A builder of press-line automation equips metal-pressing shops where people still put blanks into the dies by hand. It needs a floor-mounted, six-axis arm that picks a blank from a stack, places it in the press, takes the pressing out and can turn it over for the next press. The arm works inside a fence, in oil mist and metal dust, for two or three shifts a day.

The dies open only a little, so whatever enters them must be slim. A guard beam crosses above the stands. The tool needs a 6 mm air line and 24 V circuits at the wrist. If the power fails, the arm must hold its load and still know its position afterwards. The waist, shoulder and elbow must also stop safely if the control fails. The drives' cabinet stands apart.

It is a middle-priced product: shops compare it with the wages it saves, but a stopped press costs more than a cheap arm gains.

| Need | Target or limit |
|---|---|
| Rated load | 10 kg, centred up to 80 mm beyond the tool face and 50 mm off its axis |
| Reach, waist axis to wrist centre | 1,400 mm |
| Repeatability | ±0.1 mm |
| Waist | ±150° or more, 130°/s or more |
| First 600 mm behind the tool face, hand level | at most 140 mm high, 200 mm wide |
| Height above the stand, forearm level | at most 800 mm |
| Mass | at most 150 kg |
| Rating of the electrical supply | 2 kW |
| Protection | IP54 |
| Tool face | ISO 9409-1-40-4-M6 |
| Stand | four M16 anchors on a 300 mm square |
| Volume | 300 a year |

## Design

**A short upper arm under the guard beam**

The reach has to be divided between a shoulder offset and two links. Two equal links of 565 mm on a shoulder 250 mm high would put the elbow axis at 815 mm, already above the beam's limit. They would also leave too little slim forearm. I set the shoulder 270 mm ahead of the waist, the upper arm at 335 mm and the forearm at 795 mm, which add up to 1,400 mm. The elbow axis is then at 585 mm, and the elbow stays outside the die.

A shoulder on the waist axis would be simpler, but the load would then hang 1,587 mm from it instead of 1,317 mm. That is 156 N m instead of 129.

**What the stretched arm asks of each axis**

I estimate 23 kg for the upper arm with its drive, 13 kg for elbow and forearm, 6 kg for the wrist fork and 2 kg for the nose. Stretched level with the load, they put about 330 N m on the shoulder and 180 N m on the elbow. The drives are rated at 412 and 245 N m. Lifting at the shoulder's full 130°/s takes 330 × 2.27 = 750 W, within its 1.5 kW motor and the 2 kW supply.

At the wrist, the load's centre lies up to √(187² + 50²) = 194 mm from the bend axis. That gives 19 N m, plus about 1 for the nose, against 22 rated. Roll sees the same 20 N m against 34, and the flange 5 against 12.

The waist lifts nothing, but it swings about 57 kg m². Its 800 N m peak brings that to 148°/s in 57 × 2.58 / 800 = 0.18 s, before the motor's own inertia. The waist reducer's bearings take 1,764 N m of tilt. The shoulder's peak torque, with the 107 kg of turret, arm and load taken as if all at the shoulder, gives 1,029 + 107 × 9.81 × 0.27 = 1,310 N m, before inertia forces.

Every motor has a brake. The shoulder's holds 8 × 164 = 1,312 N m before losses.

**Reducers, and a waist with a hole through it**

The three main axes get cycloidal reducers, for low play and shock loads. The wrist gets strain wave units, which are lighter. At shoulder and elbow the motor drives straight into the reducer. Moving the 5 kg elbow motor back to the shoulder would save only 5 × 9.81 × 0.335 = 16 N m and would need a linkage.

At the waist a motor on the axis would block the fourteen lines that must rise there. I use a hollow reducer with a 46 mm cable tube and set the motor 87.5 mm aside. A 28-tooth pinion on a 112-tooth gear gives 126 to 1 in all.

**A forearm that fits the die**

A 60 mm motor on top of the 88 mm forearm tube would make 148 mm, too high. At its side it would fit, but would take the knocks in the die. Inside, its corners would not pass the 74 mm bore. So the roll motor sits in the elbow and drives a hollow shaft through the forearm by a belt. The bend motor lies across the wrist fork, with a second belt, and the flange motor is in the nose. Putting all three in the elbow would need nested shafts and bevel gears, whose play would add to the hand's error.

The tube's wall is 7 mm. At the elbow's 612 N m peak it sees 612,000 / 33,400 = 18 MPa, so stiffness governs: the load alone bends it by 98 × (787³ − 430³) / 3 / (72,000 × 1.47 × 10⁶) = 0.13 mm, measured at the load.

**Lines that twist instead of rubbing**

A loose turn in the base and the run up the tube, 750 mm together, take the waist's 170° each way: 227° a metre, for cables rated at 360. At shoulder and elbow the lines run in sleeved loops on the far side. The elbow loop twists up to 150° over 558 mm, or 269° a metre. Six lines pass the forearm in a 19 mm bore tube and fill 42% of it. Air and tool sockets sit on the fork. Three sockets on the base's sloping plate keep motor power and signals apart.

One lithium cell keeps the encoders' counts. It has its own hatch and is changed with the drives off and the encoders powered. The cell and its holder aren't in the model yet, only their board.

**Stops for a failed control**

A fixed waist stop must fit in the 60° left by ±150°, which is 105 mm at the dog's 100 mm radius. Two 36 mm pads and a 20 mm dog leave 13 mm for the block between them. I use a swinging lever instead. It meets either pad at about ±171° and takes ½ × 57 × 2.58² = 190 J.

Three posts with polyurethane buffers stop shoulder and elbow. Their soft steel stems are meant to bend in a full-speed crash and to be renewed, so that the castings survive.

With the upper arm leaning back to its 33° limit, the forearm would meet the waist motor at about 165° up. A plain pad on the elbow would meet its buffer only at 203°, so the pad has a lug that meets it at 154°, 127 mm from the axis. That leaves 11°, or 11 × π / 180 × 127 = 24 mm, for the buffer to give and its stem to bend 10 mm. The control stops the forearm at 150°.

**Castings at 300 a year**

Die-casting tools would not pay at this volume, and milling the hollow links from solid would waste most of the metal. The links are therefore sand-cast with cores and draft, and only seats, faces and holes are machined. The base is grey iron and the turret ductile iron, where weight costs little. Upper arm, elbow, forearm, fork and nose are A356, heat-treated to T6. Both reducer seats of the upper arm are milled in one clamping, which keeps the two axes parallel.

Flat covers are laser-cut, five of the six with foam gaskets. Gears are hobbed and hardened. Shafts and the pieces of the hand are turned. Motors, reducers, bearings, seals and belts are bought.

**Building and servicing it**

Assembly runs from the base up: waist reducer and stop, turret, gears and lid, shoulder drive, upper arm, elbow. The forearm comes as a unit, and its pulley slides into a slack belt. Two hollow jacks then raise the roll motor to tension it. Fork, nose and hand follow, then the lines are drawn in with their motor plugs on. Each main reducer has a grease nipple and a drain. A gauge pin at the waist and marks at the other joints restore the zeros.

**Check against the brief**

- Load: met on estimated masses, for holding and steady motion. The bend axis is tightest, at 20 of 22 N m, 19 of them from the given load. Its 43 N m peak allows about 43 / (10 × 0.194 + 2 × 0.05) = 21 m/s² at the hand, gravity included. The waist's 0.18 s ramp alone would give 22, so with the full load the control must ease the ramps of waist and shoulder.
- Reach: met, 1,400 mm.
- Repeatability: to be tested. The waist gears have 0.2 mm of play, which is 0.2 / 70 / 31.5 × 1,507 = 0.14 mm at the flange. Points should be approached from one side.
- Waist: met, ±170° at 148°/s.
- Die entry: met, 126 mm high at the fork's lugs and 178 mm over the wrist covers. A rolled wrist stands higher. The user's tool plug and air hose stand out on the fork's far side, so they should be angled to stay within the width.
- Height: met, 725 mm at the elbow's stop lug.
- Mass: met on estimate, 115 kg. A link-by-link sum gives about 131 kg, so the first arm must be weighed.
- Supply: to be tested. The motors' ratings add up to 4.5 kW, so they cannot all work at full power for long. The waist's ramp alone reaches 800 × 2.58 = 2,060 W, so the cycle's power must be worked out and the ramps limited to suit.
- IP54: to be tested. It must keep out a 1 mm wire, which a 4 mm weep hole under the base would let in, so the bottom cover has no hole, and a foam gasket 1.5 mm thick, squeezed to 1. The waist stop's pocket is open to the 3 mm gap under the turret, so a gasket on its cover would be no use. Below the pocket, flange sealant closes the waist reducer's flange and its screws.
- Power failure: holding the load is met by the arm, before losses; the user's gripper must keep its own grip. The flange's brake has the least in hand, 0.32 × 50 = 16 N m against 5. Keeping the position is open until the cell and its holder are added.
- Failed control: to be tested, with a crash into each stop, and into the shoulder's and the elbow's together. The elbow's lug catches the forearm at 154° up, before it meets the waist motor at about 165°. A waist drive that still pushes adds 800 × 0.30 = 240 J over the 17° its pads give, so the stop must first be recalculated for 430 J.
- Air at the wrist: met, by a 6 mm hose.
- 24 V at the wrist: open. The tool's socket has eight poles, but the thin cables have six cores, so an eight-core one must be specified.
- Tool face and stand: met. Two 12 mm pin holes also locate the base.
- Volume: 300 a year suits the chosen processes. Cost is not yet worked out.
- Two or three shifts a day: not shown. The life of reducers, belts and cables must be calculated from the press cycle. The flange motor's leads twist 125° in 255 mm at the bend axis, 490° a metre, which their maker must confirm.

Weak spots:

- A crash can put about 9 kN on an elbow stop, above the elbow reducer's 7 kN radial rating, so that reducer is inspected afterwards. This stays open: the stem, which yields at 7.5 kN, must be weakened, or the reducer's maker must allow the shock.
- Full forward travel of the shoulder needs the stand.
- The 4.8 mm thin cables still need a supplier's confirmation.

design.py (build123d, millimetres) builds the pieces and their assembly, and ends with product, the parts list, where each made piece names the folder of its shop programs. Its other words: bodies: what moves as one, the first standing still; joins: how the copies of a body hold; joints: a tree, each at 0 in the pose drawn; couples: gears, screws, belts and cables; cables: drawn only; order: each copy with the way it comes from, and how far; show: about six seconds of the product at work; stands: false if it is held, hung or bolted down; mounted: what a wall, door or bench holds; yearly: how many are made in a year; spec: the ratings, loads, sizes and flows of such a product; drives: what moves each axis; tools: tool points with their payload; unit: two parts of one bought reducer or screw; tolerances: datums, sizes and fits that matter, by piece. Part 1 of 5:

FILE: design.py
"""Six-axis stamping press arm, 10 kg at 1400 mm reach."""
import math
from bisect import bisect
from dataclasses import dataclass
from functools import cache
from itertools import accumulate

from build123d import *


# ---------------------------------------------------------------- kinds of feature

PITCH = {3: 0.5, 4: 0.7, 5: 0.8, 6: 1, 8: 1.25, 10: 1.5}  # ISO metric coarse
CLEAR = {3: 3.4, 4: 4.5, 5: 5.5, 6: 6.6, 8: 9, 10: 11}  # ISO 273 medium
HEAD = {3: 5.5, 4: 7, 5: 8.5, 6: 10, 8: 13, 10: 16}  # ISO 4762
BUTTON = {4: 7.6, 6: 10.5}  # ISO 7380
NUT_H = {3: 2.4, 6: 5.2}  # ISO 4032
KEY = {3: 2.5, 4: 3, 5: 4, 6: 5, 8: 6, 10: 8}
SINK = {4: (8, 4.5), 6: (11, 6.5), 8: (14, 8.5), 10: (18, 10.5)}  # counterbores for cap screws
FIT = 0.03  # play of a spigot in its H7 bore
LEAD = 0.5  # lead-in chamfer
DRAFT = 1.5


@dataclass(frozen=True)
class Holes:
    """Equal holes, square to a face whose normal points out of the metal."""
    face: Plane
    spots: list
    d: float
    depth: float
    kind: str = "drill"  # or "tap", "ream"
    blind: bool = False
    sink: tuple = (0, 0)
    fine: float = 0

    @property
    def pitch(self):
        return self.fine or PITCH[self.d]

    @property
    def pilot(self):
        """Diameter and full depth of the drill."""
        if self.kind == "tap":
            return round(self.d - self.pitch + 0.001, 1), self.depth + 2 * self.pitch * self.blind
        if self.kind == "ream":
            return self.d - (0.2 if self.d <= 13 else 0.25), self.depth + 1 * self.blind
        return self.d, self.depth

    def seats(self, lift=0):
        """Where the heads of the screws bear."""
        return [self.face.location * Pos(u, v, lift - self.sink[1]) for u, v in self.spots]


@dataclass(frozen=True)
class Bore:
    """A stepped bore from a face. Steps: diameter, depth, lead-in; a step with a lead-in is a seat."""
    face: Plane
    steps: list


@dataclass(frozen=True)
class Notch:
    """Half of a zero mark: a slot in a rim, cut from a face, its round bottom at radius r. At zero a gauge pin lies in both halves."""
    face: Plane
    r: float
    angle: float
    depth: float
    w: float = 4
    run: float = 14

    @property
    def ends(self):
        return [polar(self.r + self.w / 2 + out, self.angle) for out in (0, self.run)]


@dataclass(frozen=True)
class Belt:
    """HTD 5M drive: the large pulley at the origin, the small one on +X."""
    teeth: int
    large: int
    small: int
    centres: float

    @property
    def radii(self):
        return [teeth * BELT_PITCH / (2 * math.pi) for teeth in (self.large, self.small)]

    @property
    def lean(self):
        return math.asin((self.radii[0] - self.radii[1]) / self.centres)

    @property
    def run(self):
        return self.centres * math.cos(self.lean)

    @property
    def turns(self):
        """Where a groove of each pulley meets a tooth of the belt."""
        return 90 - math.degrees(self.lean) + 180 / self.large, 90 - math.degrees(self.lean + (-self.run % BELT_PITCH + BELT_PITCH / 2) / self.radii[1])


@dataclass(frozen=True)
class Motor:
    """AC servo motor: flange face on z = 0, shaft up."""
    frame: float
    length: float
    flange: float
    pilot: float
    pilot_h: float
    pcd: float
    screw: int
    shaft: float
    shaft_l: float
    key: float
    key_h: float
    end_screw: int
    brake: float
    encoder: float

    @property
    def spots(self):
        return ring(self.pcd, 4, 45)

    @property
    def stack(self):
        return self.length - self.brake - self.encoder


@dataclass(frozen=True)
class Cycloid:
    """Two-stage cycloidal reducer: output face on z = 0, body below."""
    od: float
    body: float
    carrier: float
    length: float
    flange_top: float
    flange: float
    case_pcd: float
    case_n: int
    case_screw: int
    out_pcd: float
    out_n: int
    out_screw: int
    bore: float
    o_ring: float
    ratio: float

    @property
    def seat(self):
        return self.flange_top + self.flange

    @property
    def case_spots(self):
        return ring(self.case_pcd, self.case_n, 180 / self.case_n)

    @property
    def out_spots(self):
        return ring(self.out_pcd, self.out_n, 180 / self.out_n)

    @property
    def pin_spot(self):
        return [(self.out_pcd / 2, 0)]


@dataclass(frozen=True)
class Wave:
    """Hollow strain wave unit: output face on z = 0, body below."""
    od: float
    body: float
    output: float
    length: float
    flange_top: float
    flange: float
    case_pcd: float
    out_pcd: float
    out_n: int
    out_screw: int
    bore: float
    end: float
    end_h: float
    end_pcd: float
    ratio: float
    case_screw: int = 3

    @property
    def seat(self):
        return self.flange_top + self.flange

    @property
    def case_spots(self):
        return ring(self.case_pcd, 12, 15)

    @property
    def out_spots(self):
        return ring(self.out_pcd, self.out_n)

    @property
    def end_spots(self):
        return ring(self.end_pcd, 6)


@dataclass(frozen=True)
class Gland:
    """Split cable gland: its hexagon seats on z = 0, its thread points down."""
    d: int
    flats: float
    height: float
    nut: float
    nut_t: float


def polar(r, angle):
    return r * math.cos(math.radians(angle)), r * math.sin(math.radians(angle))


def ring(pcd, n, start=0):
    return [polar(pcd / 2, start + 360 * k / n) for k in range(n)]


def corners(u, v):
    return [(u, v), (-u, v), (-u, -v), (u, -v)]


def top(z, x=0, y=0):
    return Plane((x, y, z), (1, 0, 0), (0, 0, 1))


def under(z, x=0, y=0):
    return Plane((x, y, z), (1, 0, 0), (0, 0, -1))


def near(y, x=0, z=0):
    return Plane((x, y, z), (1, 0, 0), (0, -1, 0))


def far(y, x=0, z=0):
    return Plane((x, y, z), (1, 0, 0), (0, 1, 0))


def front(x, y=0, z=0):
    return Plane((x, y, z), (0, 0, 1), (-1, 0, 0))


def rear(x, y=0, z=0):
    return Plane((x, y, z), (0, 0, 1), (1, 0, 0))


def radial(r, angle, z):
    return Plane((*polar(r, angle), z), (0, 0, 1), (*polar(1, angle), 0))


CENTRE = [(0, 0)]

# ---------------------------------------------------------------- axes

SHOULDER_OUT = 270  # waist axis to shoulder axis
SHOULDER_Z = 250
UPPER_ARM = 335
FOREARM = 795
HAND = 107  # wrist centre to tool flange
NOSE_DOWN = 2
ELBOW_Z = SHOULDER_Z + UPPER_ARM
WRIST_X = -SHOULDER_OUT - FOREARM
ARM_Y = -100  # inner face of the upper arm
ARM_AXES, WRIST_AXES = ("J1", "J2", "J3"), ("J4", "J5", "J6")

# ---------------------------------------------------------------- bought drives

MOTOR_1500 = Motor(100, 220, 12, 95, 6, 115, 8, 19, 40, 6, 2.5, 6, 22, 30)
MOTOR_1000 = Motor(100, 192, 12, 95, 6, 115, 8, 19, 40, 6, 2.5, 6, 22, 30)
MOTOR_200 = Motor(60, 96, 8, 50, 3, 70, 4, 14, 30, 5, 2, 5, 18, 16)
MOTOR_100 = Motor(40, 90, 5, 30, 2.5, 46, 4, 8, 25, 3, 1.2, 3, 16, 14)
SOCKET_SIDE, SOCKET_OUT = 18, 64  # the two sockets of a 100 frame, from its axis
POWER_SOCKET, ENCODER_SOCKET = (26, 112), (18, 30)  # diameter; mouth behind the flange, and ahead of the motor's end
PLUG_L, PLUG_STEM = 34, 4
COUPLING = {POWER_SOCKET[0]: 23, ENCODER_SOCKET[0]: 12}  # M23 x 1 and M12 x 1 circular connectors
WRIST_PLUGS, WRIST_PLUG_L, LATCH = [(10, 8.4), (8, 5)], 9, (0.5, 3, 1.5)  # latching power and encoder plugs of the wrist motors
CORD, GROOVE, CASE_RING = 2, (2.7, 1.5), 6  # O-rings: cord, width and depth of the groove, its place behind a reducer's flange
SUN_D, PLANET_W, SLEEVE_D, SLEEVE_Z, END_SEAT, J2_SUN_L, J3_SUN_L = 21, 8, 33, (10, 46), 52, 62, 100  # input gears of J2 and J3
J1_INPUT_D, J1_INPUT_FLANGE, J1_INPUT_T = 65, 85, 10
RV1 = Cycloid(222, 182, 160, 68, 24, 20, 202, 8, 10, 128, 9, 10, 66, 146, 32.54)
RV2 = Cycloid(159, 133, 118, 65, 22, 18, 146, 16, 6, 88, 9, 10, 36, 54, 164)
RV3 = Cycloid(133, 112, 94, 62, 22, 16, 122, 16, 5, 68, 9, 8, 36, 47, 126)
SW4 = Wave(95, 74, 62, 50.5, 11, 8, 84, 46, 8, 4, 21, 34, 5.6, 27.5, 80)
SW5 = Wave(84, 64, 54, 55.5, 13, 7, 74, 40, 12, 3, 19, 32, 6.6, 25.5, 80)
CUP_OD, CUP_W, CUP_PCD, CUP_PD, CUP_L, CUP_RATIO = 60, 6.5, 54, 43.18, 21.4, 50  # size 17 cup set
CUP_BOSS, CUP_BOSS_H, CUP_BORE, CUP_OUT_PCD, CUP_HUB, CUP_HUB_H = 27.2, 3, 11, 19, 18.8, 4.6
DOWEL, DOWEL_L, DOWEL_IN = 6, 14, 8
NIPPLE_THREAD, UNION_L, CLIP_LEGS, WASHER = 5.5, 14, 2.2, (4.3, 9, 0.8)
DRAIN_R, J2_DRAIN, J2_LUG, J2_LUG_R = 104, -33, -64, 152  # round the shoulder, in degrees from the rear, upward
# Three posts on the upper arm stop J2 and J3. Their buffers meet flat faces of the castings at a lever of 70 to 127. Each post is a fuse of unhardened steel, whose stem yields at 7.5 kN:
# a crash at full speed, 96 J, bends it 10 aside with 9 kN at most, and 110 MPa in its socket. It is then drawn by its thread and renewed
STOP_D, STOP_IN, STOP_SUNK, STOP_STEM, STOP_SHOULDER, STOP_NECK = 25, 48, 8, 17, 16, 14.5
BUFFER_D, BUFFER_BORE, BUFFER_L, BUFFER_WASHER = 50, 14, 30, (6.4, 18, 1.6)  # the buffers come off for the arm cover
STOP_TIP = STOP_SHOULDER + BUFFER_L
STOP_PIN = [(0, -STOP_IN), ((STOP_D - FIT) / 2, -STOP_IN, LEAD), ((STOP_D - FIT) / 2, -STOP_SUNK, 0.3), (STOP_STEM / 2, -STOP_SUNK, -3), (STOP_STEM / 2, STOP_SHOULDER), (STOP_NECK / 2, STOP_SHOULDER, -0.5),
            (STOP_NECK / 2, STOP_TIP, 1), (0, STOP_TIP)]
STOP_PIN_HOLE = Holes(top(STOP_TIP), CENTRE, 6, 12, "tap", True)
DOG_D, DOG_L, DOG_IN, DOG_PRESS = 20, 50, 24, 0.05  # two pressed pins: the pivot of the waist's stop lever, and the dog that meets it
WAIST_PIN = [(0, 0), ((DOG_D + DOG_PRESS) / 2, 0, 1), ((DOG_D + DOG_PRESS) / 2, DOG_L, 1), (0, DOG_L)]
PLUG_THREAD, PLUG_RING = 10, (10.2, 13.5, 1)  # DIN 908 M10 x 1 on a DIN 7603 copper ring
GLAND_M32, GLAND_M25 = Gland(32, 36, 31, 36, 4), Gland(25, 29, 27, 30, 3.5)
GLAND_THREAD, GLAND_PLAY = 8, 0.3
GASKET_T, GASKET_SET = 1.5, 1  # foam gaskets, free and squeezed
BELT_PITCH, BELT_W, BELT_LINE, BELT_BACK, PULLEY_FACE, PULLEY_FLANGE = 5, 9, 0.57, 1.17, 10.5, 1.2  # HTD 5M
GROOVE_DEPTH, GROOVE_ROOT, GROOVE_TIP, GROOVE_LEAN = 2.16, 1.56, 0.48, 7  # the 5M groove of JB/T 7512.2: depth, radii at root and tip, lean of a flank
BELT_TOOTH = [(0.7, 1.89), (1.35, 1.2), (1.52, 0.25), (1.9, 0)]  # half a tooth
J4_BELT, J5_BELT = Belt(52, 32, 28, 54.91), Belt(70, 24, 22, 117.49)  # 260-5M-9 and 350-5M-9
PULLEY_HUB, PULLEY_H, PULLEY_Z = (26, 10), PULLEY_FLANGE + PULLEY_FACE, 17.5  # the last from the motor's face
PULLEY_SET = Holes(radial(PULLEY_HUB[0] / 2, 90, -PULLEY_HUB[1] / 2), CENTRE, 4, (PULLEY_HUB[0] - MOTOR_200.shaft) / 2 + 0.5, "tap")
MILLED_PLAY = 0.15  # of a pilot in aluminium that is too large for the boring head


def dog_hole(face, spot):
    return Holes(face, [spot], DOG_D, DOG_IN, "ream", True)


def plug_hole(face, spot, depth=11, sunk=1):
    return Holes(face, [spot], PLUG_THREAD, depth, "tap", True, (16, sunk), fine=1)


# ---------------------------------------------------------------- base

PLATE, PLATE_R, PLATE_Z0, PLATE_Z1 = 374, 28, 7, 18
FOOT, ANCHOR = 94, 150
BED_PIN, BED_PIN_AT = 12, (115, 165)  # a round and a diamond pin in the bed locate the robot by two reamed holes in opposite feet
PEDESTAL_TOP = 142
PEDESTAL = [(0, 12), (121.7, 12), (120.7, 74, -2), (118.5, 76), (117.3, PEDESTAL_TOP), (0, PEDESTAL_TOP)]
RIB_W, RIB_ANGLES = 13, (150, 210, 240, 300)
RIB_LINE = [(0, 12), (203, 12), (186, 46, -8), (112, 73), (0, 73)]
BOX_W, BOX_Z0, BOX_Z1, BOX_X, BOX_LEAN = 176, 3, 74, 220, 22
TUNNEL_W, TUNNEL_Z0, TUNNEL_Z1 = 152, 12, 66
J1_OUT_Z = 125
J1_SEAT_Z = J1_OUT_Z - RV1.seat
LEDGE_T = 18
BASE_ROOM = [(0, 0), (100, 0), (100, 18), (109, 24, -4), (109, J1_SEAT_Z - LEDGE_T, -6), (0, J1_SEAT_Z - LEDGE_T)]
WELL_D, DOG_R, J1_MARK_X = RV1.od + 2, 100, 143
# The waist's stop: the turret's dog swings a lever against one of two pads, which takes 190 J in 17 degrees with 17 kN at the dog; then the lever lies on the pocket's throat
TOWER_W, TOWER_Y, TOWER_Z, TOWER_FROM = 142, 212, 138, 90  # houses the stop and the encoders' cell
LEVER_Y, LEVER_Z, LEVER_T, LEVER_R = 186, 102, 35.5, 16
LEVER_SIDE = [(5, -90, -2), (5, -82, -12), (LEVER_R, -58, -3), (LEVER_R, LEVER_R, 1 - LEVER_R)]
STOP_PAD, STOP_PAD_Y = (36, 36, 32), 147
STOP_POCKET_SIDE = [(35, TOWER_FROM, -7), (35, 121, -3), (LEVER_R + STOP_PAD[0], 121, -7), (LEVER_R + STOP_PAD[0], 174, -7), (22, 174, -4), (22, 204, -12)]
STOP_COVER_W, STOP_COVER_SPOTS, SHEET_T = 132, [(x, y) for x in (-60, 60) for y in (128, 200)], 2
CELL_ROOM, CELL_WAY, HATCH_WINDOW = (120, 84, 70), (60, 36), (76, 48)
HATCH, HATCH_SIZE, HATCH_T, HATCH_SPOTS = far(TOWER_Y, 0, 43), (104, 64), 3, corners(45.5, 20)
EARTH_Y, EARTH_WASHER = 50, (6.4, 12, 1.6)
AIR_X, UNION_THREAD, BASE_UNION, FORK_UNION = 174, 12, (22, 18), (17, 12)
PANEL = Plane((BOX_X, 0, (TUNNEL_Z0 + TUNNEL_Z1) / 2), (0, 1, 0), (math.cos(math.radians(BOX_LEAN)), 0, math.sin(math.radians(BOX_LEAN))))
PANEL_W, PANEL_LOW, PANEL_HIGH, PANEL_T = 174, -38, 43, 3
PANEL_SPOTS = corners(81.5, 22)
BASE_SOCKETS, SOCKET_Y = {"Power socket": (-47, 42), "Wrist power socket": (2, 32), "Signal socket": (47, 32)}, 3  # place and diameter
SOCKET_FLANGES = {42: (48, 38), 32: (37, 29.5)}  # square, and pitch of its screws
SOCKET_T, SOCKET_L, SOCKET_GASKET_T, HEADER_AT, HEADER_H = 2.5, 20, 0.5, (0, -13), 9
BOARD_W, BOARD_H, BOARD_T, BOARD_LIFT = 68, 42, 1.6, 5
BOARD_SPOTS = [(-30, -17), (30, -17), (-30, -6), (30, -6)]
HOLDER_AT, HOLDER_PEGS, PEG_D = (-26, 10), [(2.75, 6), (49.23, -6)], 2.64  # Keystone 2460 holder for an AA cell
BOTTOM_D, BOTTOM_T, BOTTOM_SPOTS = 232, 2, ring(216, 6, 30)
BASE_CLIP, BASE_CLIP_D, TURRET_CLIP_D, WRIST_CLIP_D, CLIP_W, CLIP_T = (130, -36), 32, 25, 16, 15, 2.8
# Each main reducer is greased on one side and drained on the other. J1 drains from its bottom cover, by a pipe through the pedestal
J1_OUTLET_R, J1_OUTLET_ANGLE, J1_OUTLET_Z, J1_OUTLET_BOSS, GREASE_WAY = 90, 135, 53.5, (16, 20), 6
PIPE_FLATS, PIPE_L, PIPE_THREAD, PIPE_HOLE = 14, 50, 7, 18


def clip_reach(d):
    """From the bundle's axis to the screw of its P-clip."""
    return d / 2 + (12 if d == BASE_CLIP_D else 9)


BASE_BORE = Bore(top(PEDESTAL_TOP), [(WELL_D, PEDESTAL_TOP - J1_SEAT_Z, 0), (RV1.body, PEDESTAL_TOP - J1_SEAT_Z + LEDGE_T, LEAD)])
BASE_CASE_HOLES = Holes(top(J1_SEAT_Z), RV1.case_spots, RV1.case_screw, LEDGE_T, "tap")
BASE_PIVOT_HOLE = dog_hole(top(LEVER_Z), (0, LEVER_Y))
LEVER_BORE = Bore(top(LEVER_T), [(DOG_D + 0.2, LEVER_T, LEAD)])
BASE_COVER_HOLES = Holes(top(TOWER_Z), STOP_COVER_SPOTS, 4, 9, "tap", True)
BASE_HATCH_HOLES = Holes(HATCH, HATCH_SPOTS, 4, 8, "tap")
BASE_CLIP_HOLE = Holes(top(BOX_Z1, *BASE_CLIP), [(0, -clip_reach(BASE_CLIP_D))], CLEAR[6], BOX_Z1 - TUNNEL_Z1, sink=(12, 1.5))
BASE_MARK_HOLE = Holes(top(BOX_Z1), [(J1_MARK_X, 0)], DOWEL, 3, "ream", True)  # at the zero of J1 a gauge pin drops into it through the turret's tab
BASE_EARTH_HOLE = Holes(top(BOX_Z1), [(AIR_X, EARTH_Y)], 6, BOX_Z1 - TUNNEL_Z1, "tap", sink=(16, 1.5))
BASE_ANCHOR_HOLES = Holes(top(PLATE_Z1), corners(ANCHOR, ANCHOR), 18, PLATE_Z1, sink=(34, 1.5))
BASE_PIN_HOLES = Holes(under(0), [(-BED_PIN_AT[0], -BED_PIN_AT[1]), BED_PIN_AT[::-1]], BED_PIN, PLATE_Z1, "ream")
BASE_PIPE_HOLE = Holes(radial(PEDESTAL[1][0], J1_OUTLET_ANGLE, J1_OUTLET_Z), CENTRE, PIPE_HOLE, 20)
J1_OUTLET = Holes(radial(J1_OUTLET_R, J1_OUTLET_ANGLE, J1_OUTLET_Z - J1_OUT_Z), CENTRE, PLUG_THREAD, PIPE_THREAD + 1.5, "tap", fine=1)
PIPE_MOUTH = Holes(top(PIPE_L), CENTRE, PLUG_THREAD, 10, "tap", True, fine=1)
BASE_AIR_HOLE = Holes(top(BOX_Z1), [(AIR_X, 0)], UNION_THREAD, BOX_Z1 - TUNNEL_Z1, "tap", sink=(26, 1.5), fine=1)
BASE_BOTTOM_HOLES = Holes(under(PLATE_Z0), BOTTOM_SPOTS, 4, 7.5, "tap", True)
BASE_PANEL_HOLES = Holes(PANEL, PANEL_SPOTS, 4, 9, "tap", True)
SOCKET_SPOTS = [(x + u * SOCKET_FLANGES[d][1], SOCKET_Y + v * SOCKET_FLANGES[d][1]) for x, d in BASE_SOCKETS.values() for u, v in corners(0.5, 0.5)]
PANEL_TAPS = Holes(top(PANEL_T), SOCKET_SPOTS, 3, PANEL_T, "tap")
HATCH_TAPS = Holes(top(HATCH_T), [(u, -v) for u, v in BOARD_SPOTS], 3, HATCH_T, "tap")

# ---------------------------------------------------------------- turret

HUB_Z, SKIRT_Z, FLOOR_Z, DECK_Z, RIM_Z = J1_OUT_Z - 6, 145, 156, 176, 203
HUB_R, SKIRT_R, DRUM_R, TUB_R = 89, 129, 105, 98
DRUM = [(0, HUB_Z), (HUB_R, HUB_Z), (HUB_R, SKIRT_Z), (SKIRT_R, SKIRT_Z), (SKIRT_R, 177, -8), (DRUM_R - 1, RIM_Z), (0, RIM_Z)]
CHEEK_W, BARREL_R, BARREL_PAD = 94, 92, 4
CHEEK_TOP = [(-225, 333), (-173, 318), (-130, 299), (-86, 275), (-45, 254), (0, 241), (54, 235), (120, 234)]
CHEEK_STEP_X, CHEEK_NOTCH_Z = -163, 167
CHEEK_POCKET = [(-200, 178), (-152, 178), (-152, 157), (-60, 157), (-60, 249), (-130, 287), (-200, 314)]
CHEEK_WALL = 11
EYE_AT, EYE_SIZE, EYE_TILT = (-141, 261), (40, 34), -25
PORT_AT, PORT_D = (-122, 201), 35
TAB_X, TAB_Z, TAB_W, TAB_T = 152, 162.5, 26, 9  # zero mark
J1_MODULE, J1_PINION_TEETH, J1_GEAR_TEETH = 1.25, 28, 112
J1_MOTOR_Y = J1_MODULE * (J1_PINION_TEETH + J1_GEAR_TEETH) / 2
LID_R, LID_T, LOBE_W, LOBE_Y = 96, 22, 108, 150
LID_SPOTS = [polar(88, a) for a in (0, 30, 150, 180, 215, 250, 290, 325)] + [(x, LOBE_Y - 7) for x in (-20, 20)]
LID_PINS = [polar(88, 15), polar(88, 165)]
CHAMBER_D = 160
J2_OUT = 12  # depth of the output faces in the upper arm
J2_SEAT_Y = ARM_Y - J2_OUT + RV2.seat
J2_ROOM = [(0, -50), (81, -50, -5), (81, -20, -5), (0, -20)]  # grease room
TURRET_CLIP_X = -202

TURRET_PILOT = Bore(under(HUB_Z), [(RV1.carrier, J1_OUT_Z - HUB_Z, LEAD)])
TURRET_CHAMBER = Bore(top(DECK_Z), [(CHAMBER_D, DECK_Z - FLOOR_Z, 0), (J1_INPUT_FLANGE + 5, DECK_Z - J1_OUT_Z, 0)])
TURRET_PINION_WELL = Bore(top(DECK_Z, 0, J1_MOTOR_Y), [(46, DECK_Z - FLOOR_Z + 3, 0)])
TURRET_J2_BORE = Bore(near(-CHEEK_W, -SHOULDER_OUT, SHOULDER_Z), [(163, CHEEK_W + J2_SEAT_Y, 0), (RV2.body, CHEEK_W + J2_ROOM[0][1], 1)])
TURRET_MOTOR_BORE = Bore(far(BARREL_PAD, -SHOULDER_OUT, SHOULDER_Z), [(MOTOR_1500.pilot, BARREL_PAD - J2_ROOM[-1][1], 1)])
TURRET_PORT = Bore(near(-CHEEK_W - 6, *PORT_AT), [(PORT_D + 6, 7, 0), (PORT_D, CHEEK_WALL + 6, 0)])
TURRET_CARRIER_HOLES = Holes(top(FLOOR_Z), RV1.out_spots, CLEAR[10], FLOOR_Z - J1_OUT_Z, sink=SINK[10])
TURRET_PIN_HOLE = Holes(under(J1_OUT_Z), RV1.pin_spot, DOWEL, DOWEL_IN, "ream", True)
TURRET_DOG_HOLE = dog_hole(under(SKIRT_Z), (0, DOG_R))
TURRET_MARK_HOLE = Holes(top(TAB_Z + TAB_T / 2), [(J1_MARK_X, 0)], DOWEL, TAB_T, "ream")
TURRET_LID_HOLES = Holes(top(DECK_Z), LID_SPOTS, 6, 14, "tap", True)
TURRET_LID_PINS = Holes(top(DECK_Z), LID_PINS, DOWEL, DOWEL_IN, "ream", True)
TURRET_CASE_HOLES = Holes(near(J2_SEAT_Y, -SHOULDER_OUT, SHOULDER_Z), RV2.case_spots, 6, 14, "tap", True)
MARK_R = 87  # bottom of the zero marks of J2 and J3
TURRET_MARK = Notch(TURRET_J2_BORE.face, MARK_R, 180, 8)
TURRET_DRAIN_HOLE = plug_hole(TURRET_J2_BORE.face, polar(DRAIN_R, J2_DRAIN))
TURRET_DRAIN_WAY = Holes(TURRET_J2_BORE.face, TURRET_DRAIN_HOLE.spots, 7, CHEEK_W + J2_ROOM[0][1] + 4)
TURRET_MOTOR_HOLES = Holes(TURRET_MOTOR_BORE.face, MOTOR_1500.spots, 8, 15, "tap", True)
TURRET_CLIP_HOLE = Holes(TURRET_MOTOR_BORE.face, [(TURRET_CLIP_X + SHOULDER_OUT + clip_reach(TURRET_CLIP_D), 0)], 6, 12, "tap", True)

J1_TUBE_OD, J1_TUBE_ID, J1_TUBE_L, J1_TUBE_FLANGE, J1_TUBE_SPOTS = 52, 46, 146, (70, 4), ring(61, 3)
J1_SEAL, GROMMET_L = (60, 80, 8), 14
LID_MOTOR_BORE = Bore(top(LID_T, 0, J1_MOTOR_Y), [(MOTOR_1500.pilot, 7, 1), (44, LID_T, 0)])
LID_SEAL_BORE = Bore(under(0), [(J1_SEAL[1], J1_SEAL[2] + 0.5, LEAD), (J1_TUBE_OD, LID_T, LEAD)])
LID_HOLES = Holes(top(LID_T), LID_SPOTS, CLEAR[6], LID_T, sink=SINK[6])
LID_PIN_HOLES = Holes(under(0), [(x, -y) for x, y in LID_PINS], DOWEL, 7, "ream", True)
LID_MOTOR_HOLES = Holes(LID_MOTOR_BORE.face, MOTOR_1500.spots, 8, 15, "tap", True)
LID_TUBE_HOLES = Holes(top(LID_T), J1_TUBE_SPOTS, 4, LID_T - J1_SEAL[2] - 0.5, "tap")
LID_NIPPLE_HOLE = Holes(top(LID_T), [(55, -30)], 6, LID_T, "tap")
LID_CLIP, LID_CLIP_LIFT = (50, 172), 16  # radius and angle of the clip that holds the harness above J1
LID_CLIP_HOLE = Holes(top(LID_T, *polar(*LID_CLIP)), [polar(clip_reach(BASE_CLIP_D), LID_CLIP[1] + 90)], 6, 14, "tap", True)
J1_TUBE = [(J1_TUBE_ID / 2, -J1_TUBE_L, 1), ((J1_TUBE_OD - FIT) / 2, -J1_TUBE_L, LEAD), ((J1_TUBE_OD - FIT) / 2, 0), (J1_TUBE_FLANGE[0] / 2, 0),
           (J1_TUBE_FLANGE[0] / 2, J1_TUBE_FLANGE[1], LEAD), (J1_TUBE_ID / 2, J1_TUBE_FLANGE[1], 2)]
J1_TUBE_HOLES = Holes(top(J1_TUBE_FLANGE[1]), J1_TUBE_SPOTS, CLEAR[4], J1_TUBE_FLANGE[1])
J1_GEAR_Z, J1_GEAR_W, J1_GEAR_H, J1_GEAR_SPIGOT, J1_GEAR_BORE, J1_GEAR_SPOTS = 158, 14, 25.5, 62, 54, ring(75, 6)
BACKLASH = 0.1
J1_GEAR_R = J1_MODULE * (J1_GEAR_TEETH + 2) / 2
J1_GEAR = [(J1_GEAR_SPIGOT / 2, 0, LEAD), (J1_GEAR_R, 0), (J1_GEAR_R, J1_GEAR_W), (J1_SEAL[0] / 2, J1_GEAR_W), (J1_SEAL[0] / 2, J1_GEAR_H, 1),
           (J1_GEAR_BORE / 2, J1_GEAR_H), (J1_GEAR_BORE / 2, 5), (J1_GEAR_SPIGOT / 2, 5)]
J1_GEAR_HOLES = Holes(top(J1_GEAR_W), J1_GEAR_SPOTS, CLEAR[4], J1_GEAR_W, sink=SINK[4])
J1_INPUT_HOLES = Holes(top(J1_GEAR_Z - J1_OUT_Z), J1_GEAR_SPOTS, 4, J1_INPUT_T, "tap")
J1_PINION_W, J1_PINION_H, J1_PINION_HUB = 17, 27, 31
J1_PINION_R = J1_MODULE * (J1_PINION_TEETH + 2) / 2
J1_PINION = [(MOTOR_1500.shaft / 2, 0, LEAD), (J1_PINION_R, 0), (J1_PINION_R, J1_PINION_W), (J1_PINION_HUB / 2, J1_PINION_W),
             (J1_PINION_HUB / 2, J1_PINION_H, LEAD), (MOTOR_1500.shaft / 2, J1_PINION_H, LEAD)]
J1_PINION_SET = Holes(radial(J1_PINION_HUB / 2, 90, (J1_PINION_W + J1_PINION_H) / 2), CENTRE, 4, (J1_PINION_HUB - MOTOR_1500.shaft) / 2 + 0.5, "tap")

# ---------------------------------------------------------------- upper arm: X from shoulder to elbow, Z outward from its inner face

BOSS_R, BOSS_T, SHAFT_T, WAIST, FLANK_R = 92, 72, 62, 126, 443
RECESS_D, ARM_DRAFT = 164, 1
COVER_SEAT, J2_WEB, J3_WEB, J3_PLATE_T = 56, 34, 30, 20
ARM_ROOM, ARM_ROOM_X, ARM_ROOM_Z, ARM_MOUTH = (110, 104), 180, (12, 52), 44
ARM_STOPS = [(112, 41), (134, -40), (212.5, -40.5)]  # they meet the turret's lug, its crest, and both edges of the elbow's pad
DUCT_W, DUCT_H, DUCT_Z, DUCT_R = 44, 28, 37, 58  # way of the J3 motor's leads
DUCT_SEAT, DUCT_STEP, DUCT_PLUG_T, DUCT_SQUEEZE, DUCT_LEADS = 244, 3, 6, 1, 10  # a rubber plug, pushed against a step, shuts the duct and grips both leads
ARM_COVER_W, ARM_COVER_EAR, ARM_COVER_T = 58, 7, 2
ARM_COVER_SPOTS = [(174, -52), (196, -2), (160, 44), (127, -2)]
ARM_IN, ARM_OUT = (152, 15), (174, -22)  # glands of the harness
J2_RING, J3_RING, RING_T = (62, 114), (42, 89), 4  # steel rings under the heads of the carrier screws
SHOULDER_SPOTS = [polar(76, 61), polar(76, -61)]
J3_PLATE_SPOTS, J3_SPIGOT, J3_SPIGOT_L = ring(144, 6, 30), 40, RING_T + 4
J3_PLATE_RING, J3_HEAD_ROOM = 96, (26.5, 41.5, 8.5)  # its O-ring, and its groove over the screw heads

ARM_J2_PILOT = Bore(under(0), [(RV2.body + 5, 6, 0), (RV2.carrier + MILLED_PLAY, J2_OUT, LEAD)])
ARM_J3_PILOT = Bore(under(0, UPPER_ARM), [(RV3.body + 5, 6, 0), (RV3.carrier, J2_OUT, LEAD), (J3_SPIGOT, J3_WEB, LEAD)])
ARM_J2_RECESS = Bore(top(BOSS_T), [(RECESS_D, BOSS_T - COVER_SEAT, 0), (140, BOSS_T - J2_WEB, LEAD)])
ARM_J3_RECESS = Bore(top(BOSS_T, UPPER_ARM), [(RECESS_D, BOSS_T - J3_WEB, 0)])
ARM_RING_SEAT = Bore(top(J3_WEB, UPPER_ARM), [(J3_RING[1] + 1, RING_T + 0.3, 0)])
ARM_SPIGOT_MOUTH = Bore(top(J3_WEB - ARM_RING_SEAT.steps[0][1], UPPER_ARM), [(J3_SPIGOT, 1, LEAD)])
ARM_J2_HOLES = Holes(top(J2_WEB), RV2.out_spots, CLEAR[10], J2_WEB - J2_OUT)
ARM_J3_HOLES = Holes(ARM_SPIGOT_MOUTH.face, RV3.out_spots, CLEAR[8], ARM_SPIGOT_MOUTH.face.origin.Z - J2_OUT)
ARM_PIN_HOLES = Holes(under(J2_OUT), RV2.pin_spot + [(UPPER_ARM + u, v) for u, v in RV3.pin_spot], DOWEL, 7, "ream", True)
ARM_STOP_HOLES = Holes(under(0), [(u, -v) for u, v in ARM_STOPS], STOP_D, STOP_IN, "ream", True)
ARM_MARKS = [Notch(under(0), MARK_R, -90, 8), Notch(under(0, UPPER_ARM), MARK_R, 0, 8)]
ARM_CAP_HOLES = Holes(top(COVER_SEAT), SHOULDER_SPOTS, 4, 10, "tap", True)
ARM_PLATE_HOLES = Holes(top(J3_WEB, UPPER_ARM), J3_PLATE_SPOTS, 6, 13, "tap", True)
ARM_COVER_HOLES = Holes(under(0), [(u, -v) for u, v in ARM_COVER_SPOTS], 4, ARM_ROOM_Z[0], "tap")
# J2 is greased through the arm's web, under the shoulder cover, and drains from the turret; J3 is greased from the elbow housing and drains from the arm's rim, between two carrier screws
ARM_NIPPLE_HOLE = Holes(top(J2_WEB), CENTRE, 6, J2_WEB - J2_OUT, "tap")
ARM_DRAIN_ANGLE, ARM_DRAIN_Z = 80, 19
ARM_DRAIN_HOLE = plug_hole(Plane(Pos(UPPER_ARM, 0) * radial(BOSS_R, ARM_DRAIN_ANGLE, ARM_DRAIN_Z).location), (0, 0), 14, 4.5)
ARM_DRAIN_WAY = Holes(ARM_DRAIN_HOLE.face.offset(-ARM_DRAIN_HOLE.pilot[1]), CENTRE, GREASE_WAY, BOSS_R - J3_SPIGOT / 2 - ARM_DRAIN_HOLE.pilot[1])
CAP_R, CAP_RIM, CAP_T, CAP_CROWN, CAP_SPIGOT = 81.5, 70, 4, 9, 5
SHOULDER_CAP = [(0, 2), (60, 2), (66, -CAP_SPIGOT), (CAP_RIM - 0.05, -CAP_SPIGOT, LEAD), (CAP_RIM - 0.05, 0), (CAP_R, 0), (CAP_R, CAP_T, 1), (CAP_RIM, CAP_T), (40, CAP_CROWN, -200), (0, CAP_CROWN)]
SHOULDER_CAP_HOLES = Holes(top(CAP_T), SHOULDER_SPOTS, CLEAR[4], CAP_T)
J3_PLATE = [(SLEEVE_D / 2 + 1, -J3_SPIGOT_L), ((J3_SPIGOT - FIT) / 2, -J3_SPIGOT_L, LEAD), ((J3_SPIGOT - FIT) / 2, 0), (RECESS_D / 2 - 0.5, 0, LEAD), (RECESS_D / 2 - 0.5, J3_PLATE_T, LEAD),
            (MOTOR_1000.pilot / 2, J3_PLATE_T, 1), (MOTOR_1000.pilot / 2, J3_PLATE_T - 7), (SLEEVE_D / 2 + 1, J3_PLATE_T - 7)]
J3_PLATE_HOLES = Holes(top(J3_PLATE_T), J3_PLATE_SPOTS, CLEAR[6], J3_PLATE_T, sink=SINK[6])
J3_PLATE_MOTOR_HOLES = Holes(top(J3_PLATE_T), MOTOR_1000.spots, 8, J3_PLATE_T, "tap")

# ---------------------------------------------------------------- elbow housing: origin where J3 meets the forearm axis

ELBOW_R, ELBOW_NEAR, ELBOW_FAR, MOUTH_X = 88, -94, 90, -195
HUMP_X, HUMP_R, ELBOW_WALL, ELBOW_LAND = -84, 62, 8, 12  # bay of the J4 motor
CONE = [(MOUTH_X, -59.5, 59.5, -59.5, 59.5, 2), (-170, -64, 62, -63.5, 63.5, 2.4), (-120, -80, 68, -70, 70, 3.2), (-70, -88, 70, -76, 76, 3.8), (-24, -88, 70, -79, 79, 4)]
CONE_ROOM = [(-178, -40, 40, -40, 40, 2), (-160, -57, 54, -56, 56, 2.4), (-120, -71, 60, -62, 62, 3.2), (-70, -78, 60, -67, 67, 3.8), (-36, -78, 60, -69, 69, 4)]
J3_SEAT_Y = ARM_Y - J2_OUT + RV3.seat
J3_POT = [(0, -100), (ELBOW_R + 1, -100), (ELBOW_R + 1, -51, -4), (58, -51, -4), (58, -37, -6), (0, -37)]  # metal round the J3 reducer
DOME_X, DOME_R = 98, 30
MARK_W, MARK_Z, MARK_Y = 28, 99, -82  # zero mark
NIPPLE_X, NIPPLE_Y, NIPPLE_Z = 32, -48, 86
PAD_X, PAD_Z, PAD_Y = -172, 18, -64
ELBOW_STOP, ELBOW_STOP_Y = [(-113, 0), (-112, 50, -8), (-50, 140, -8), (-7.5, 140, -3), (-5, 60), (-40, -72), (-111.5, -72, -8)], -48  # the pad whose lower edge and upper lug meet the buffer; the lug keeps the forearm off the J1 motor
BLANK_R, BLANK_ANGLE = 106, 158  # the screw that closes the thread of the transport brace
J4_MOTOR_X, J4_MOTOR_Y = -88, J4_BELT.centres
BRACKET_T, BRACKET_W, BRACKET_EAR, BRACKET_Y0, BRACKET_Y1, LEDGE_Y, EAR_T, EAR_SCREW = 14, 62, 45.5, -19, 85, 20, 20, 38.5
# The bracket stands on two hollow jacks, turned by a 6 mm key from the cover's side. Let down by 4, it gives the J4 belt 8 of slack; raised, it sets 40 N a span; the screws through the jacks lock it
JACK_D, JACK_L, JACK_KEY, JACK_FOOT, JACK_SPIGOT, JACK_GAP, EAR_WASHER = 10, 15, 6, (14, 1.5), (9.9, 2.5), 7, (5.3, 10, 1)  # M10 x 1
BELT_JACK = [(0, -JACK_SPIGOT[1]), (JACK_SPIGOT[0] / 2, -JACK_SPIGOT[1], LEAD), (JACK_SPIGOT[0] / 2, 0), (JACK_FOOT[0] / 2, 0), (JACK_FOOT[0] / 2, JACK_FOOT[1], 0.3), (JACK_D / 2, JACK_FOOT[1]),
             (JACK_D / 2, JACK_L, 0.7), (0, JACK_L)]
JACK_THREAD = {"male": True, "d": JACK_D, "pitch": 1, "from": [0, 0, JACK_L], "to": [0, 0, JACK_FOOT[1] + 1.5]}
EAR_Y = LEDGE_Y + JACK_GAP
ELBOW_GLAND, ELBOW_COVER_T = (46, -10), 2
ELBOW_COVER_SPOTS = [polar(ELBOW_R - ELBOW_LAND / 2, a) for a in (-90, -30, 30, 90)] + [(HUMP_X + u, v) for u, v in (polar(HUMP_R - ELBOW_LAND / 2, a) for a in (110, 180, 250))]
TUBE_SPIGOT, TUBE_SPOTS, TUBE_PIN = 84, ring(99, 12, 15), [(49, 0)]

ELBOW_J3_BORE = Bore(near(ELBOW_NEAR), [(137, J3_SEAT_Y - ELBOW_NEAR, 0), (RV3.body + MILLED_PLAY, 38, 1), (100, 49, 0)])
ELBOW_MOUTH = Bore(front(MOUTH_X), [(TUBE_SPIGOT, 22, LEAD)])
ELBOW_CASE_HOLES = Holes(near(J3_SEAT_Y), RV3.case_spots, 5, 16, "tap", True)
ELBOW_BLANK_HOLE = Holes(near(ELBOW_NEAR), [polar(BLANK_R, BLANK_ANGLE)], 8, 20, "tap", True, SINK[8])
ELBOW_MARK = Notch(near(ELBOW_NEAR), MARK_R, 90, 9)
ELBOW_PIN_HOLE = Holes(front(MOUTH_X), TUBE_PIN, DOWEL, DOWEL_IN, "ream", True)
ELBOW_PAD_HOLES = Holes(near(PAD_Y, PAD_X), [(0, PAD_Z), (0, -PAD_Z)], 5, 6, "tap", True)
ELBOW_TUBE_HOLES = Holes(front(MOUTH_X), TUBE_SPOTS, 5, 12, "tap", True)
ELBOW_BRACKET_HOLES = Holes(far(LEDGE_Y, J4_MOTOR_X - BRACKET_T / 2), [(0, EAR_SCREW), (0, -EAR_SCREW)], 5, 18, "tap", True, (JACK_D, JACK_SPIGOT[1] + 0.5))
ELBOW_COVER_HOLES = Holes(far(ELBOW_FAR), ELBOW_COVER_SPOTS, 4, 10, "tap", True)
ELBOW_NIPPLE_HOLE = Holes(top(NIPPLE_Z + 1), [(NIPPLE_X, NIPPLE_Y)], 6, 9, "tap", True, (10, 1))
ELBOW_GREASE_WAY = Holes(ELBOW_NIPPLE_HOLE.face.offset(-ELBOW_NIPPLE_HOLE.depth), ELBOW_NIPPLE_HOLE.spots, 5, 50 - ELBOW_NIPPLE_HOLE.depth)

GUIDE_OD, GUIDE_ID, BUSH_OD, BUSH_PLAY, BUSH_LIP = 20, 19, 28, 0.5, 5  # cable tube of J4, which its six lines fill to 42 %; its bush leads it in by a cone and covers its edge with a rounded mouth
BUSH = [(GUIDE_ID / 2, -BUSH_LIP, -3), (BUSH_OD / 2 + 2, -BUSH_LIP, LEAD), (BUSH_OD / 2 + 2, 0), (BUSH_OD / 2 + 0.04, 0), (BUSH_OD / 2 + 0.04, BRACKET_T, 0.3), ((GUIDE_OD + BUSH_PLAY) / 2, BRACKET_T, 3),
        ((GUIDE_OD + BUSH_PLAY) / 2, -1), (GUIDE_ID / 2, -1)]
BRACKET_BORES = [Bore(top(BRACKET_T, 0, J4_MOTOR_Y), [(MOTOR_200.pilot, BRACKET_T, LEAD)]), Bore(top(BRACKET_T), [(BUSH_OD, BRACKET_T, LEAD)])]
BRACKET_MOTOR_HOLES = Holes(BRACKET_BORES[0].face, MOTOR_200.spots, MOTOR_200.screw, BRACKET_T, "tap")
BRACKET_JACK_HOLES = Holes(near(EAR_Y, 0, BRACKET_T / 2), [(EAR_SCREW, 0), (-EAR_SCREW, 0)], JACK_D, 13, "tap", True, fine=1)
BRACKET_HOLES = Holes(far(EAR_Y + EAR_T, 0, BRACKET_T / 2), BRACKET_JACK_HOLES.spots, 7.2, EAR_T - BRACKET_JACK_HOLES.depth)  # they pass the jacks' key

# ---------------------------------------------------------------- forearm: Z forward from the elbow's mouth, X up

TUBE_L, TUBE_R, TUBE_FLANGE_R, TUBE_FLANGE_T, COLLAR_R, COLLAR_Z, SPIGOT_L = 357, 44, 55, 15, 57.5, 282, 8
TUBE_SKIN = [(0, 0), (TUBE_FLANGE_R, 0), (TUBE_FLANGE_R, TUBE_FLANGE_T), (TUBE_R, TUBE_FLANGE_T), (TUBE_R, COLLAR_Z - 2, -5), (COLLAR_R, COLLAR_Z + 5, -10), (COLLAR_R, TUBE_L, 1), (0, TUBE_L)]
TUBE_ROOM = [(0, 12), (37, 12, -6), (37, COLLAR_Z + 4, -6), (49, COLLAR_Z + 14, -6), (49, 317, -4), (0, 317)]
FLAT_Z, FLAT_W = (122, 296), 40  # flats on both sides
STUD_ZS, STUD_D, STUD_X = (102, 213), 16, 47  # clamp bosses on top
J4_OUT_Z = TUBE_L + 4.5
J4_SEAT_Z = J4_OUT_Z - SW4.seat
J4_SHAFT_D, J4_SHAFT_ID, J4_HUB_D, J4_KEY, KEY_SUNK = 30, 24, 44, (3, 12), 1.8  # keys DIN 6885 A 3 x 3 x 12
STEADY, STEADY_Z, STEADY_FLOAT = (J4_SHAFT_D, 42, 7), -4, 0.4  # bearing 61806
CIRCLIP = (44.5, 1.85, 1.75)  # DIN 472 42: groove diameter, groove width, ring
TUBE_REAR_BORE = Bore(under(-SPIGOT_L), [(STEADY[1], SPIGOT_L + STEADY_Z + STEADY[2] + STEADY_FLOAT, LEAD), (39, SPIGOT_L + TUBE_ROOM[0][1], 0)])
TUBE_FRONT_BORE = Bore(top(TUBE_L), [(97, TUBE_L - J4_SEAT_Z, 0), (SW4.body, TUBE_L - TUBE_ROOM[-1][1], LEAD)])
TUBE_FLANGE_HOLES = Holes(under(0), TUBE_SPOTS, CLEAR[5], TUBE_FLANGE_T)
TUBE_CASE_HOLES = Holes(top(J4_SEAT_Z), SW4.case_spots, 3, 9, "tap", True)
TUBE_PIN_HOLE = Holes(under(0), TUBE_PIN, DOWEL, 7, "ream", True)
J4_MARK_R = 53.5
TUBE_MARK = Notch(top(TUBE_L), J4_MARK_R, 90, 8)
J4_END_Z = J4_OUT_Z - SW4.length
HUB_WEB, HUB_SOCKET, HUB_L, HUB_SCREW_TURN = 4, 8, 26, 30
J4_HUB = [(J4_SHAFT_D / 2, -HUB_L, LEAD), (J4_HUB_D / 2, -HUB_L, LEAD), (J4_HUB_D / 2, 4, LEAD), (SW4.end / 2, 4, LEAD), (SW4.end / 2, 0), (SW4.bore / 2, 0),
          (SW4.bore / 2, -HUB_WEB), (J4_SHAFT_ID / 2, -HUB_WEB), (J4_SHAFT_ID / 2, -HUB_SOCKET), (J4_SHAFT_D / 2, -HUB_SOCKET)]
J4_HUB_HOLES = Holes(under(-HUB_L), ring(SW4.end_pcd, 6, HUB_SCREW_TURN), CLEAR[3], HUB_L, sink=(6, HUB_L - HUB_WEB))
J4_KEYWAY_R, J4_PULLEY_HUB = J4_SHAFT_D / 2 + J4_KEY[0] - KEY_SUNK + 0.2, 12
J4_PULLEY_R = J4_BELT.radii[0] - BELT_LINE
J4_PULLEY = [(J4_SHAFT_D / 2, -J4_PULLEY_HUB, LEAD), (J4_HUB_D / 2, -J4_PULLEY_HUB, LEAD), (J4_HUB_D / 2, 0), (J4_PULLEY_R + 2, 0), (J4_PULLEY_R + 2, PULLEY_FLANGE), (J4_PULLEY_R, PULLEY_FLANGE), (J4_PULLEY_R, PULLEY_H, LEAD),
             (J4_SHAFT_D / 2, PULLEY_H, LEAD)]
SET_ANGLES, HUB_SET_Z, PULLEY_SET_Z = (0, 120), -17, -J4_PULLEY_HUB / 2  # one set screw on the key, one on the shaft
J4_HUB_SETS, J4_PULLEY_SETS = ([Holes(radial(J4_HUB_D / 2, a, z), CENTRE, 5, (J4_HUB_D - J4_SHAFT_D) / 2 + 0.5, "tap") for a in SET_ANGLES] for z in (HUB_SET_Z, PULLEY_SET_Z))
J4_SHAFT_Z = MOUTH_X - J4_MOTOR_X + PULLEY_Z + PULLEY_FLANGE  # its rear end
J4_SHAFT_L = J4_END_Z - HUB_SOCKET - J4_SHAFT_Z
J4_SHAFT_OD, J4_SHAFT_SEATS = 32, (80, 95, 20)  # the bearing's seat, from and to; length of the hub's
J4_SHAFT_R, J4_SEAT_R = (J4_SHAFT_D - 0.02) / 2, (J4_SHAFT_D + 0.012) / 2
J4_SHAFT = [(J4_SHAFT_ID / 2, 0), (J4_SHAFT_R, 0, LEAD), (J4_SHAFT_R, J4_SHAFT_SEATS[0] - 1), (J4_SEAT_R, J4_SHAFT_SEATS[0]), (J4_SEAT_R, J4_SHAFT_SEATS[1]), (J4_SHAFT_OD / 2, J4_SHAFT_SEATS[1] + 1),
            (J4_SHAFT_OD / 2, J4_SHAFT_L - J4_SHAFT_SEATS[2] - 1), (J4_SHAFT_R, J4_SHAFT_L - J4_SHAFT_SEATS[2]), (J4_SHAFT_R, J4_SHAFT_L, LEAD), (J4_SHAFT_ID / 2, J4_SHAFT_L)]
J4_SHAFT_KEYS = (PULLEY_H - PULLEY_SET_Z, J4_SHAFT_L + HUB_SOCKET + HUB_SET_Z)
WRIST_R, ADAPTOR_BACK, ADAPTOR_FACE, ADAPTOR_T, NECK_BORE = 56, -3, 8.5, 11.5, 76

WRIST_SPOTS = [polar(50.5, side + a) for side in (0, 180) for a in (-18, 0, 18)]  # where a straight driver passes the neck
GUIDE_IN, WRIST_PIN_R = 8.5, 47
ADAPTOR = [((GUIDE_OD + 0.2) / 2, 0, LEAD), (SW4.output / 2, 0), (SW4.output / 2, ADAPTOR_BACK, LEAD), (WRIST_R, ADAPTOR_BACK, 1), (WRIST_R, ADAPTOR_FACE, LEAD), ((NECK_BORE - FIT) / 2, ADAPTOR_FACE),
           ((NECK_BORE - FIT) / 2, ADAPTOR_T, LEAD), (GUIDE_ID / 2, ADAPTOR_T, -2), (GUIDE_ID / 2, GUIDE_IN), ((GUIDE_OD + 0.2) / 2, GUIDE_IN)]
ADAPTOR_PIN_HOLE = Holes(top(ADAPTOR_FACE), [(0, -WRIST_PIN_R)], DOWEL, DOWEL_IN, "ream", True)
ADAPTOR_MARK = Notch(under(ADAPTOR_BACK), J4_MARK_R, -90, 5)
ADAPTOR_HOLES = Holes(top(ADAPTOR_T), SW4.out_spots, CLEAR[4], ADAPTOR_T, sink=SINK[4])
ADAPTOR_FORK_HOLES = Holes(top(ADAPTOR_FACE), WRIST_SPOTS, 5, ADAPTOR_FACE - ADAPTOR_BACK, "tap")
# A clip on the adaptor grips all six lines where they leave the tube, so the twist of J4 ends there
BLOCK_X, BLOCK_T, BLOCK_H, BLOCK_SCREW = (-12, 25), 12, 16, 7.5
BLOCK_Y = -WRIST_CLIP_D / 2 - CLIP_T - BLOCK_T / 2
BLOCK_HOLES = Holes(top(BLOCK_H), [(side * BLOCK_SCREW, BLOCK_Y) for side in (-1, 1)], CLEAR[4], BLOCK_H)
BLOCK_CLIP_HOLE = Holes(far(BLOCK_Y + BLOCK_T / 2, 0, BLOCK_H / 2), [(clip_reach(WRIST_CLIP_D), 0)], 6, BLOCK_T, "tap")
ADAPTOR_BLOCK_HOLES = Holes(top(ADAPTOR_T), BLOCK_HOLES.spots, 4, ADAPTOR_T, "tap")
GUIDE_Z = MOUTH_X - J4_MOTOR_X + 1
GUIDE_L = J4_OUT_Z + GUIDE_IN - GUIDE_Z

# ---------------------------------------------------------------- wrist fork: origin at the wrist centre

FORK_X = FOREARM + MOUTH_X - J4_OUT_Z - ADAPTOR_FACE  # its rear face
FORK_FLANGE_T, OVAL, OVAL_R, BAY_R, BAY_X, THROAT_X = 12, 120, 49.5, 42.5, 153, 75
NEAR_RIM, NEAR_GAP, FAR_GAP, FAR_RIM, FORK_GAP, FORK_BOSS_R = -88, -32.5, 33.5, 60, 37.5, 42.4
NECK = [(THROAT_X, -60, 50, -43, 43, 5), (150, -70, 54, -44, 44, 4), (172, -62, 54, -44.5, 44.5, 3), (195, -49, 47, -44.5, 44.5, 2.2), (207, -44.5, 44.5, -44.5, 44.5, 2), (224, -44.5, 44.5, -44.5, 44.5, 2)]
NECK_ROOM = [(82, -53, 42, -36, 36, 5), (150, -54, 46, -37, 37, 4.5), (172, -52, 47, -37.5, 37.5, 3), (195, -42, 40, -37.5, 37.5, 2.2), (212, -35.5, 35.5, -35.5, 35.5, 2), (236, -35.5, 35.5, -35.5, 35.5, 2)]
LUG_W, LUG_R = 13, 63
FORK_LAND = (90.5, 4)  # what the cutter leaves of the neck under the screw heads
J5_OUT_Y, J5_LEDGE_Y, FAR_FLOOR, STUB_SEAT = -28, -66, 48, 46
J5_SEAT_Y = J5_OUT_Y - SW5.flange_top
J5_MOTOR_X = J5_BELT.centres
WINDOW, WINDOW_R = (66, 62), 8  # for the J5 motor
JACK_X, JACK_Y, JACK_RIB = 62, -78, (8, 20, -84)
COVER_SPOTS, COVER_BOSS = [(40, 39), (40, -39), (161, 0)], 13
FORK_AIR_X, FORK_AIR_Y, FORK_PORT_Z, TOOL_SOCKET = 192, 51, 12, (15, 13, 8)  # air union and the tool's socket, side by side
J5_PLATE_T, J5_PLATE_SPOTS, J5_SLOT = 4, [(u, v) for u in (-25, 4) for v in (-35, 35)], 8.5
J5_PLATE = [(-37.5, -41), (7, -41), (31.5, -28), (31.5, 28), (7, 41), (-37.5, 41)]
J5_TAB_X, J5_TAB_W, J5_TAB_H, J5_TAB_R = -49, 14, 20, 4
STUB_D, STUB_FLANGE, STUB_T, STUB_BORE, STUB_SPOTS, TRUNNION = 54, 73, 5, 30, ring(64, 4, 45), (40, 52, 7)  # bearing 61808
TRUNNION_Y = 31.5

FORK_J5_BORE = Bore(near(J5_LEDGE_Y), [(SW5.od + 1, J5_SEAT_Y - J5_LEDGE_Y, 0), (SW5.body, NEAR_GAP - J5_LEDGE_Y, LEAD)])
FORK_STUB_BORE = Bore(far(FAR_FLOOR), [(STUB_FLANGE + 3, FAR_FLOOR - STUB_SEAT, 0), (STUB_D, FAR_FLOOR - FAR_GAP, LEAD)])
FORK_NECK_BORE = Bore(rear(FORK_X), [(NECK_BORE, 6, LEAD)])
FORK_FLANGE_HOLES = Holes(rear(FORK_X), WRIST_SPOTS, CLEAR[5], FORK_FLANGE_T)
FORK_CASE_HOLES = Holes(near(J5_SEAT_Y), SW5.case_spots, 3, NEAR_GAP - J5_SEAT_Y, "tap")
FORK_PLATE_HOLES = Holes(near(J5_LEDGE_Y, J5_MOTOR_X), J5_PLATE_SPOTS, 4, 9, "tap", True)
FORK_STUB_HOLES = Holes(far(STUB_SEAT), STUB_SPOTS, 4, STUB_SEAT - FAR_GAP, "tap")
FORK_COVER_HOLES = [Holes(face, COVER_SPOTS, 4, 7, "tap", True) for face in (near(NEAR_RIM), far(FAR_RIM))]
FORK_PORT_HOLES = Holes(far(FORK_AIR_Y + 3), [(FORK_AIR_X, side * FORK_PORT_Z) for side in (-1, 1)], UNION_THREAD, 22, "tap", sink=(20, 3), fine=1)
FORK_PIN_HOLE = Holes(rear(FORK_X), [(0, WRIST_PIN_R)], DOWEL, 7, "ream", True)
FORK_MARK = Notch(far(FAR_RIM), OVAL_R - 1.5, -90, FAR_RIM - FORK_GAP, 6)  # sighted on the nose's mark
J5_JACK_HOLE = Holes(front(J5_TAB_X, 0, J5_LEDGE_Y - JACK_Y), CENTRE, 3, J5_PLATE_T, "tap")
J5_PLATE_MOTOR_HOLES = Holes(top(J5_PLATE_T), MOTOR_200.spots, MOTOR_200.screw, J5_PLATE_T, "tap")
J5_PULLEY_R = J5_BELT.radii[0] - BELT_LINE
J5_PULLEY = [(7, -3), ((SW5.bore - FIT) / 2, -3, LEAD), ((SW5.bore - FIT) / 2, 0), (21, 0), (21, PULLEY_FLANGE), (J5_PULLEY_R, PULLEY_FLANGE), (J5_PULLEY_R, PULLEY_H), (7, PULLEY_H, LEAD)]
J5_PULLEY_HOLES = Holes(top(PULLEY_H), SW5.end_spots, CLEAR[3], PULLEY_H)
STUB_SHOULDER = TRUNNION_Y - STUB_SEAT
STUB_END = STUB_SHOULDER - TRUNNION[2]
STUB = [(STUB_BORE / 2, STUB_END, LEAD), (TRUNNION[0] / 2 + 0.005, STUB_END, LEAD), (TRUNNION[0] / 2 + 0.005, STUB_SHOULDER), (21.5, STUB_SHOULDER), (21.5, STUB_SHOULDER + 3), ((STUB_D - FIT) / 2, STUB_SHOULDER + 3, LEAD),
        ((STUB_D - FIT) / 2, 0), (STUB_FLANGE / 2, 0), (STUB_FLANGE / 2, STUB_T, LEAD), (STUB_BORE / 2, STUB_T, 2)]
STUB_HOLES = Holes(top(STUB_T), STUB_SPOTS, CLEAR[4], STUB_T)
COVER_R, COVER_H, COVER_WALL, COVER_EDGE = 48.5, 14, 3.5, 6
SHIM = (4.1, 8, GASKET_SET)  # each cover seats on three shims, which squeezes its foam gasket by a third
WRIST_COVER_HOLES = Holes(top(COVER_H), COVER_SPOTS, CLEAR[4], COVER_H, sink=SINK[4])

# ---------------------------------------------------------------- nose: origin at the wrist centre; the sizes of J6 run from there to the flange

NOSE_R, NOSE_FACE, TAIL_X, HUB_BOSS_R, NOSE_NEAR, NOSE_FAR, SWING_R = 36, 48, 66, 36, -31, 32, 44
NOSE = [(-NOSE_FACE, -36, 36, -36, 36, 2), (-40, -36, 36, -36, 36, 2), (-20, -30, 30, -31, 31, 3), (10, -29, 29, -29.5, 29.5, 4), (TAIL_X, -29, 29, -29, 29, 4)]
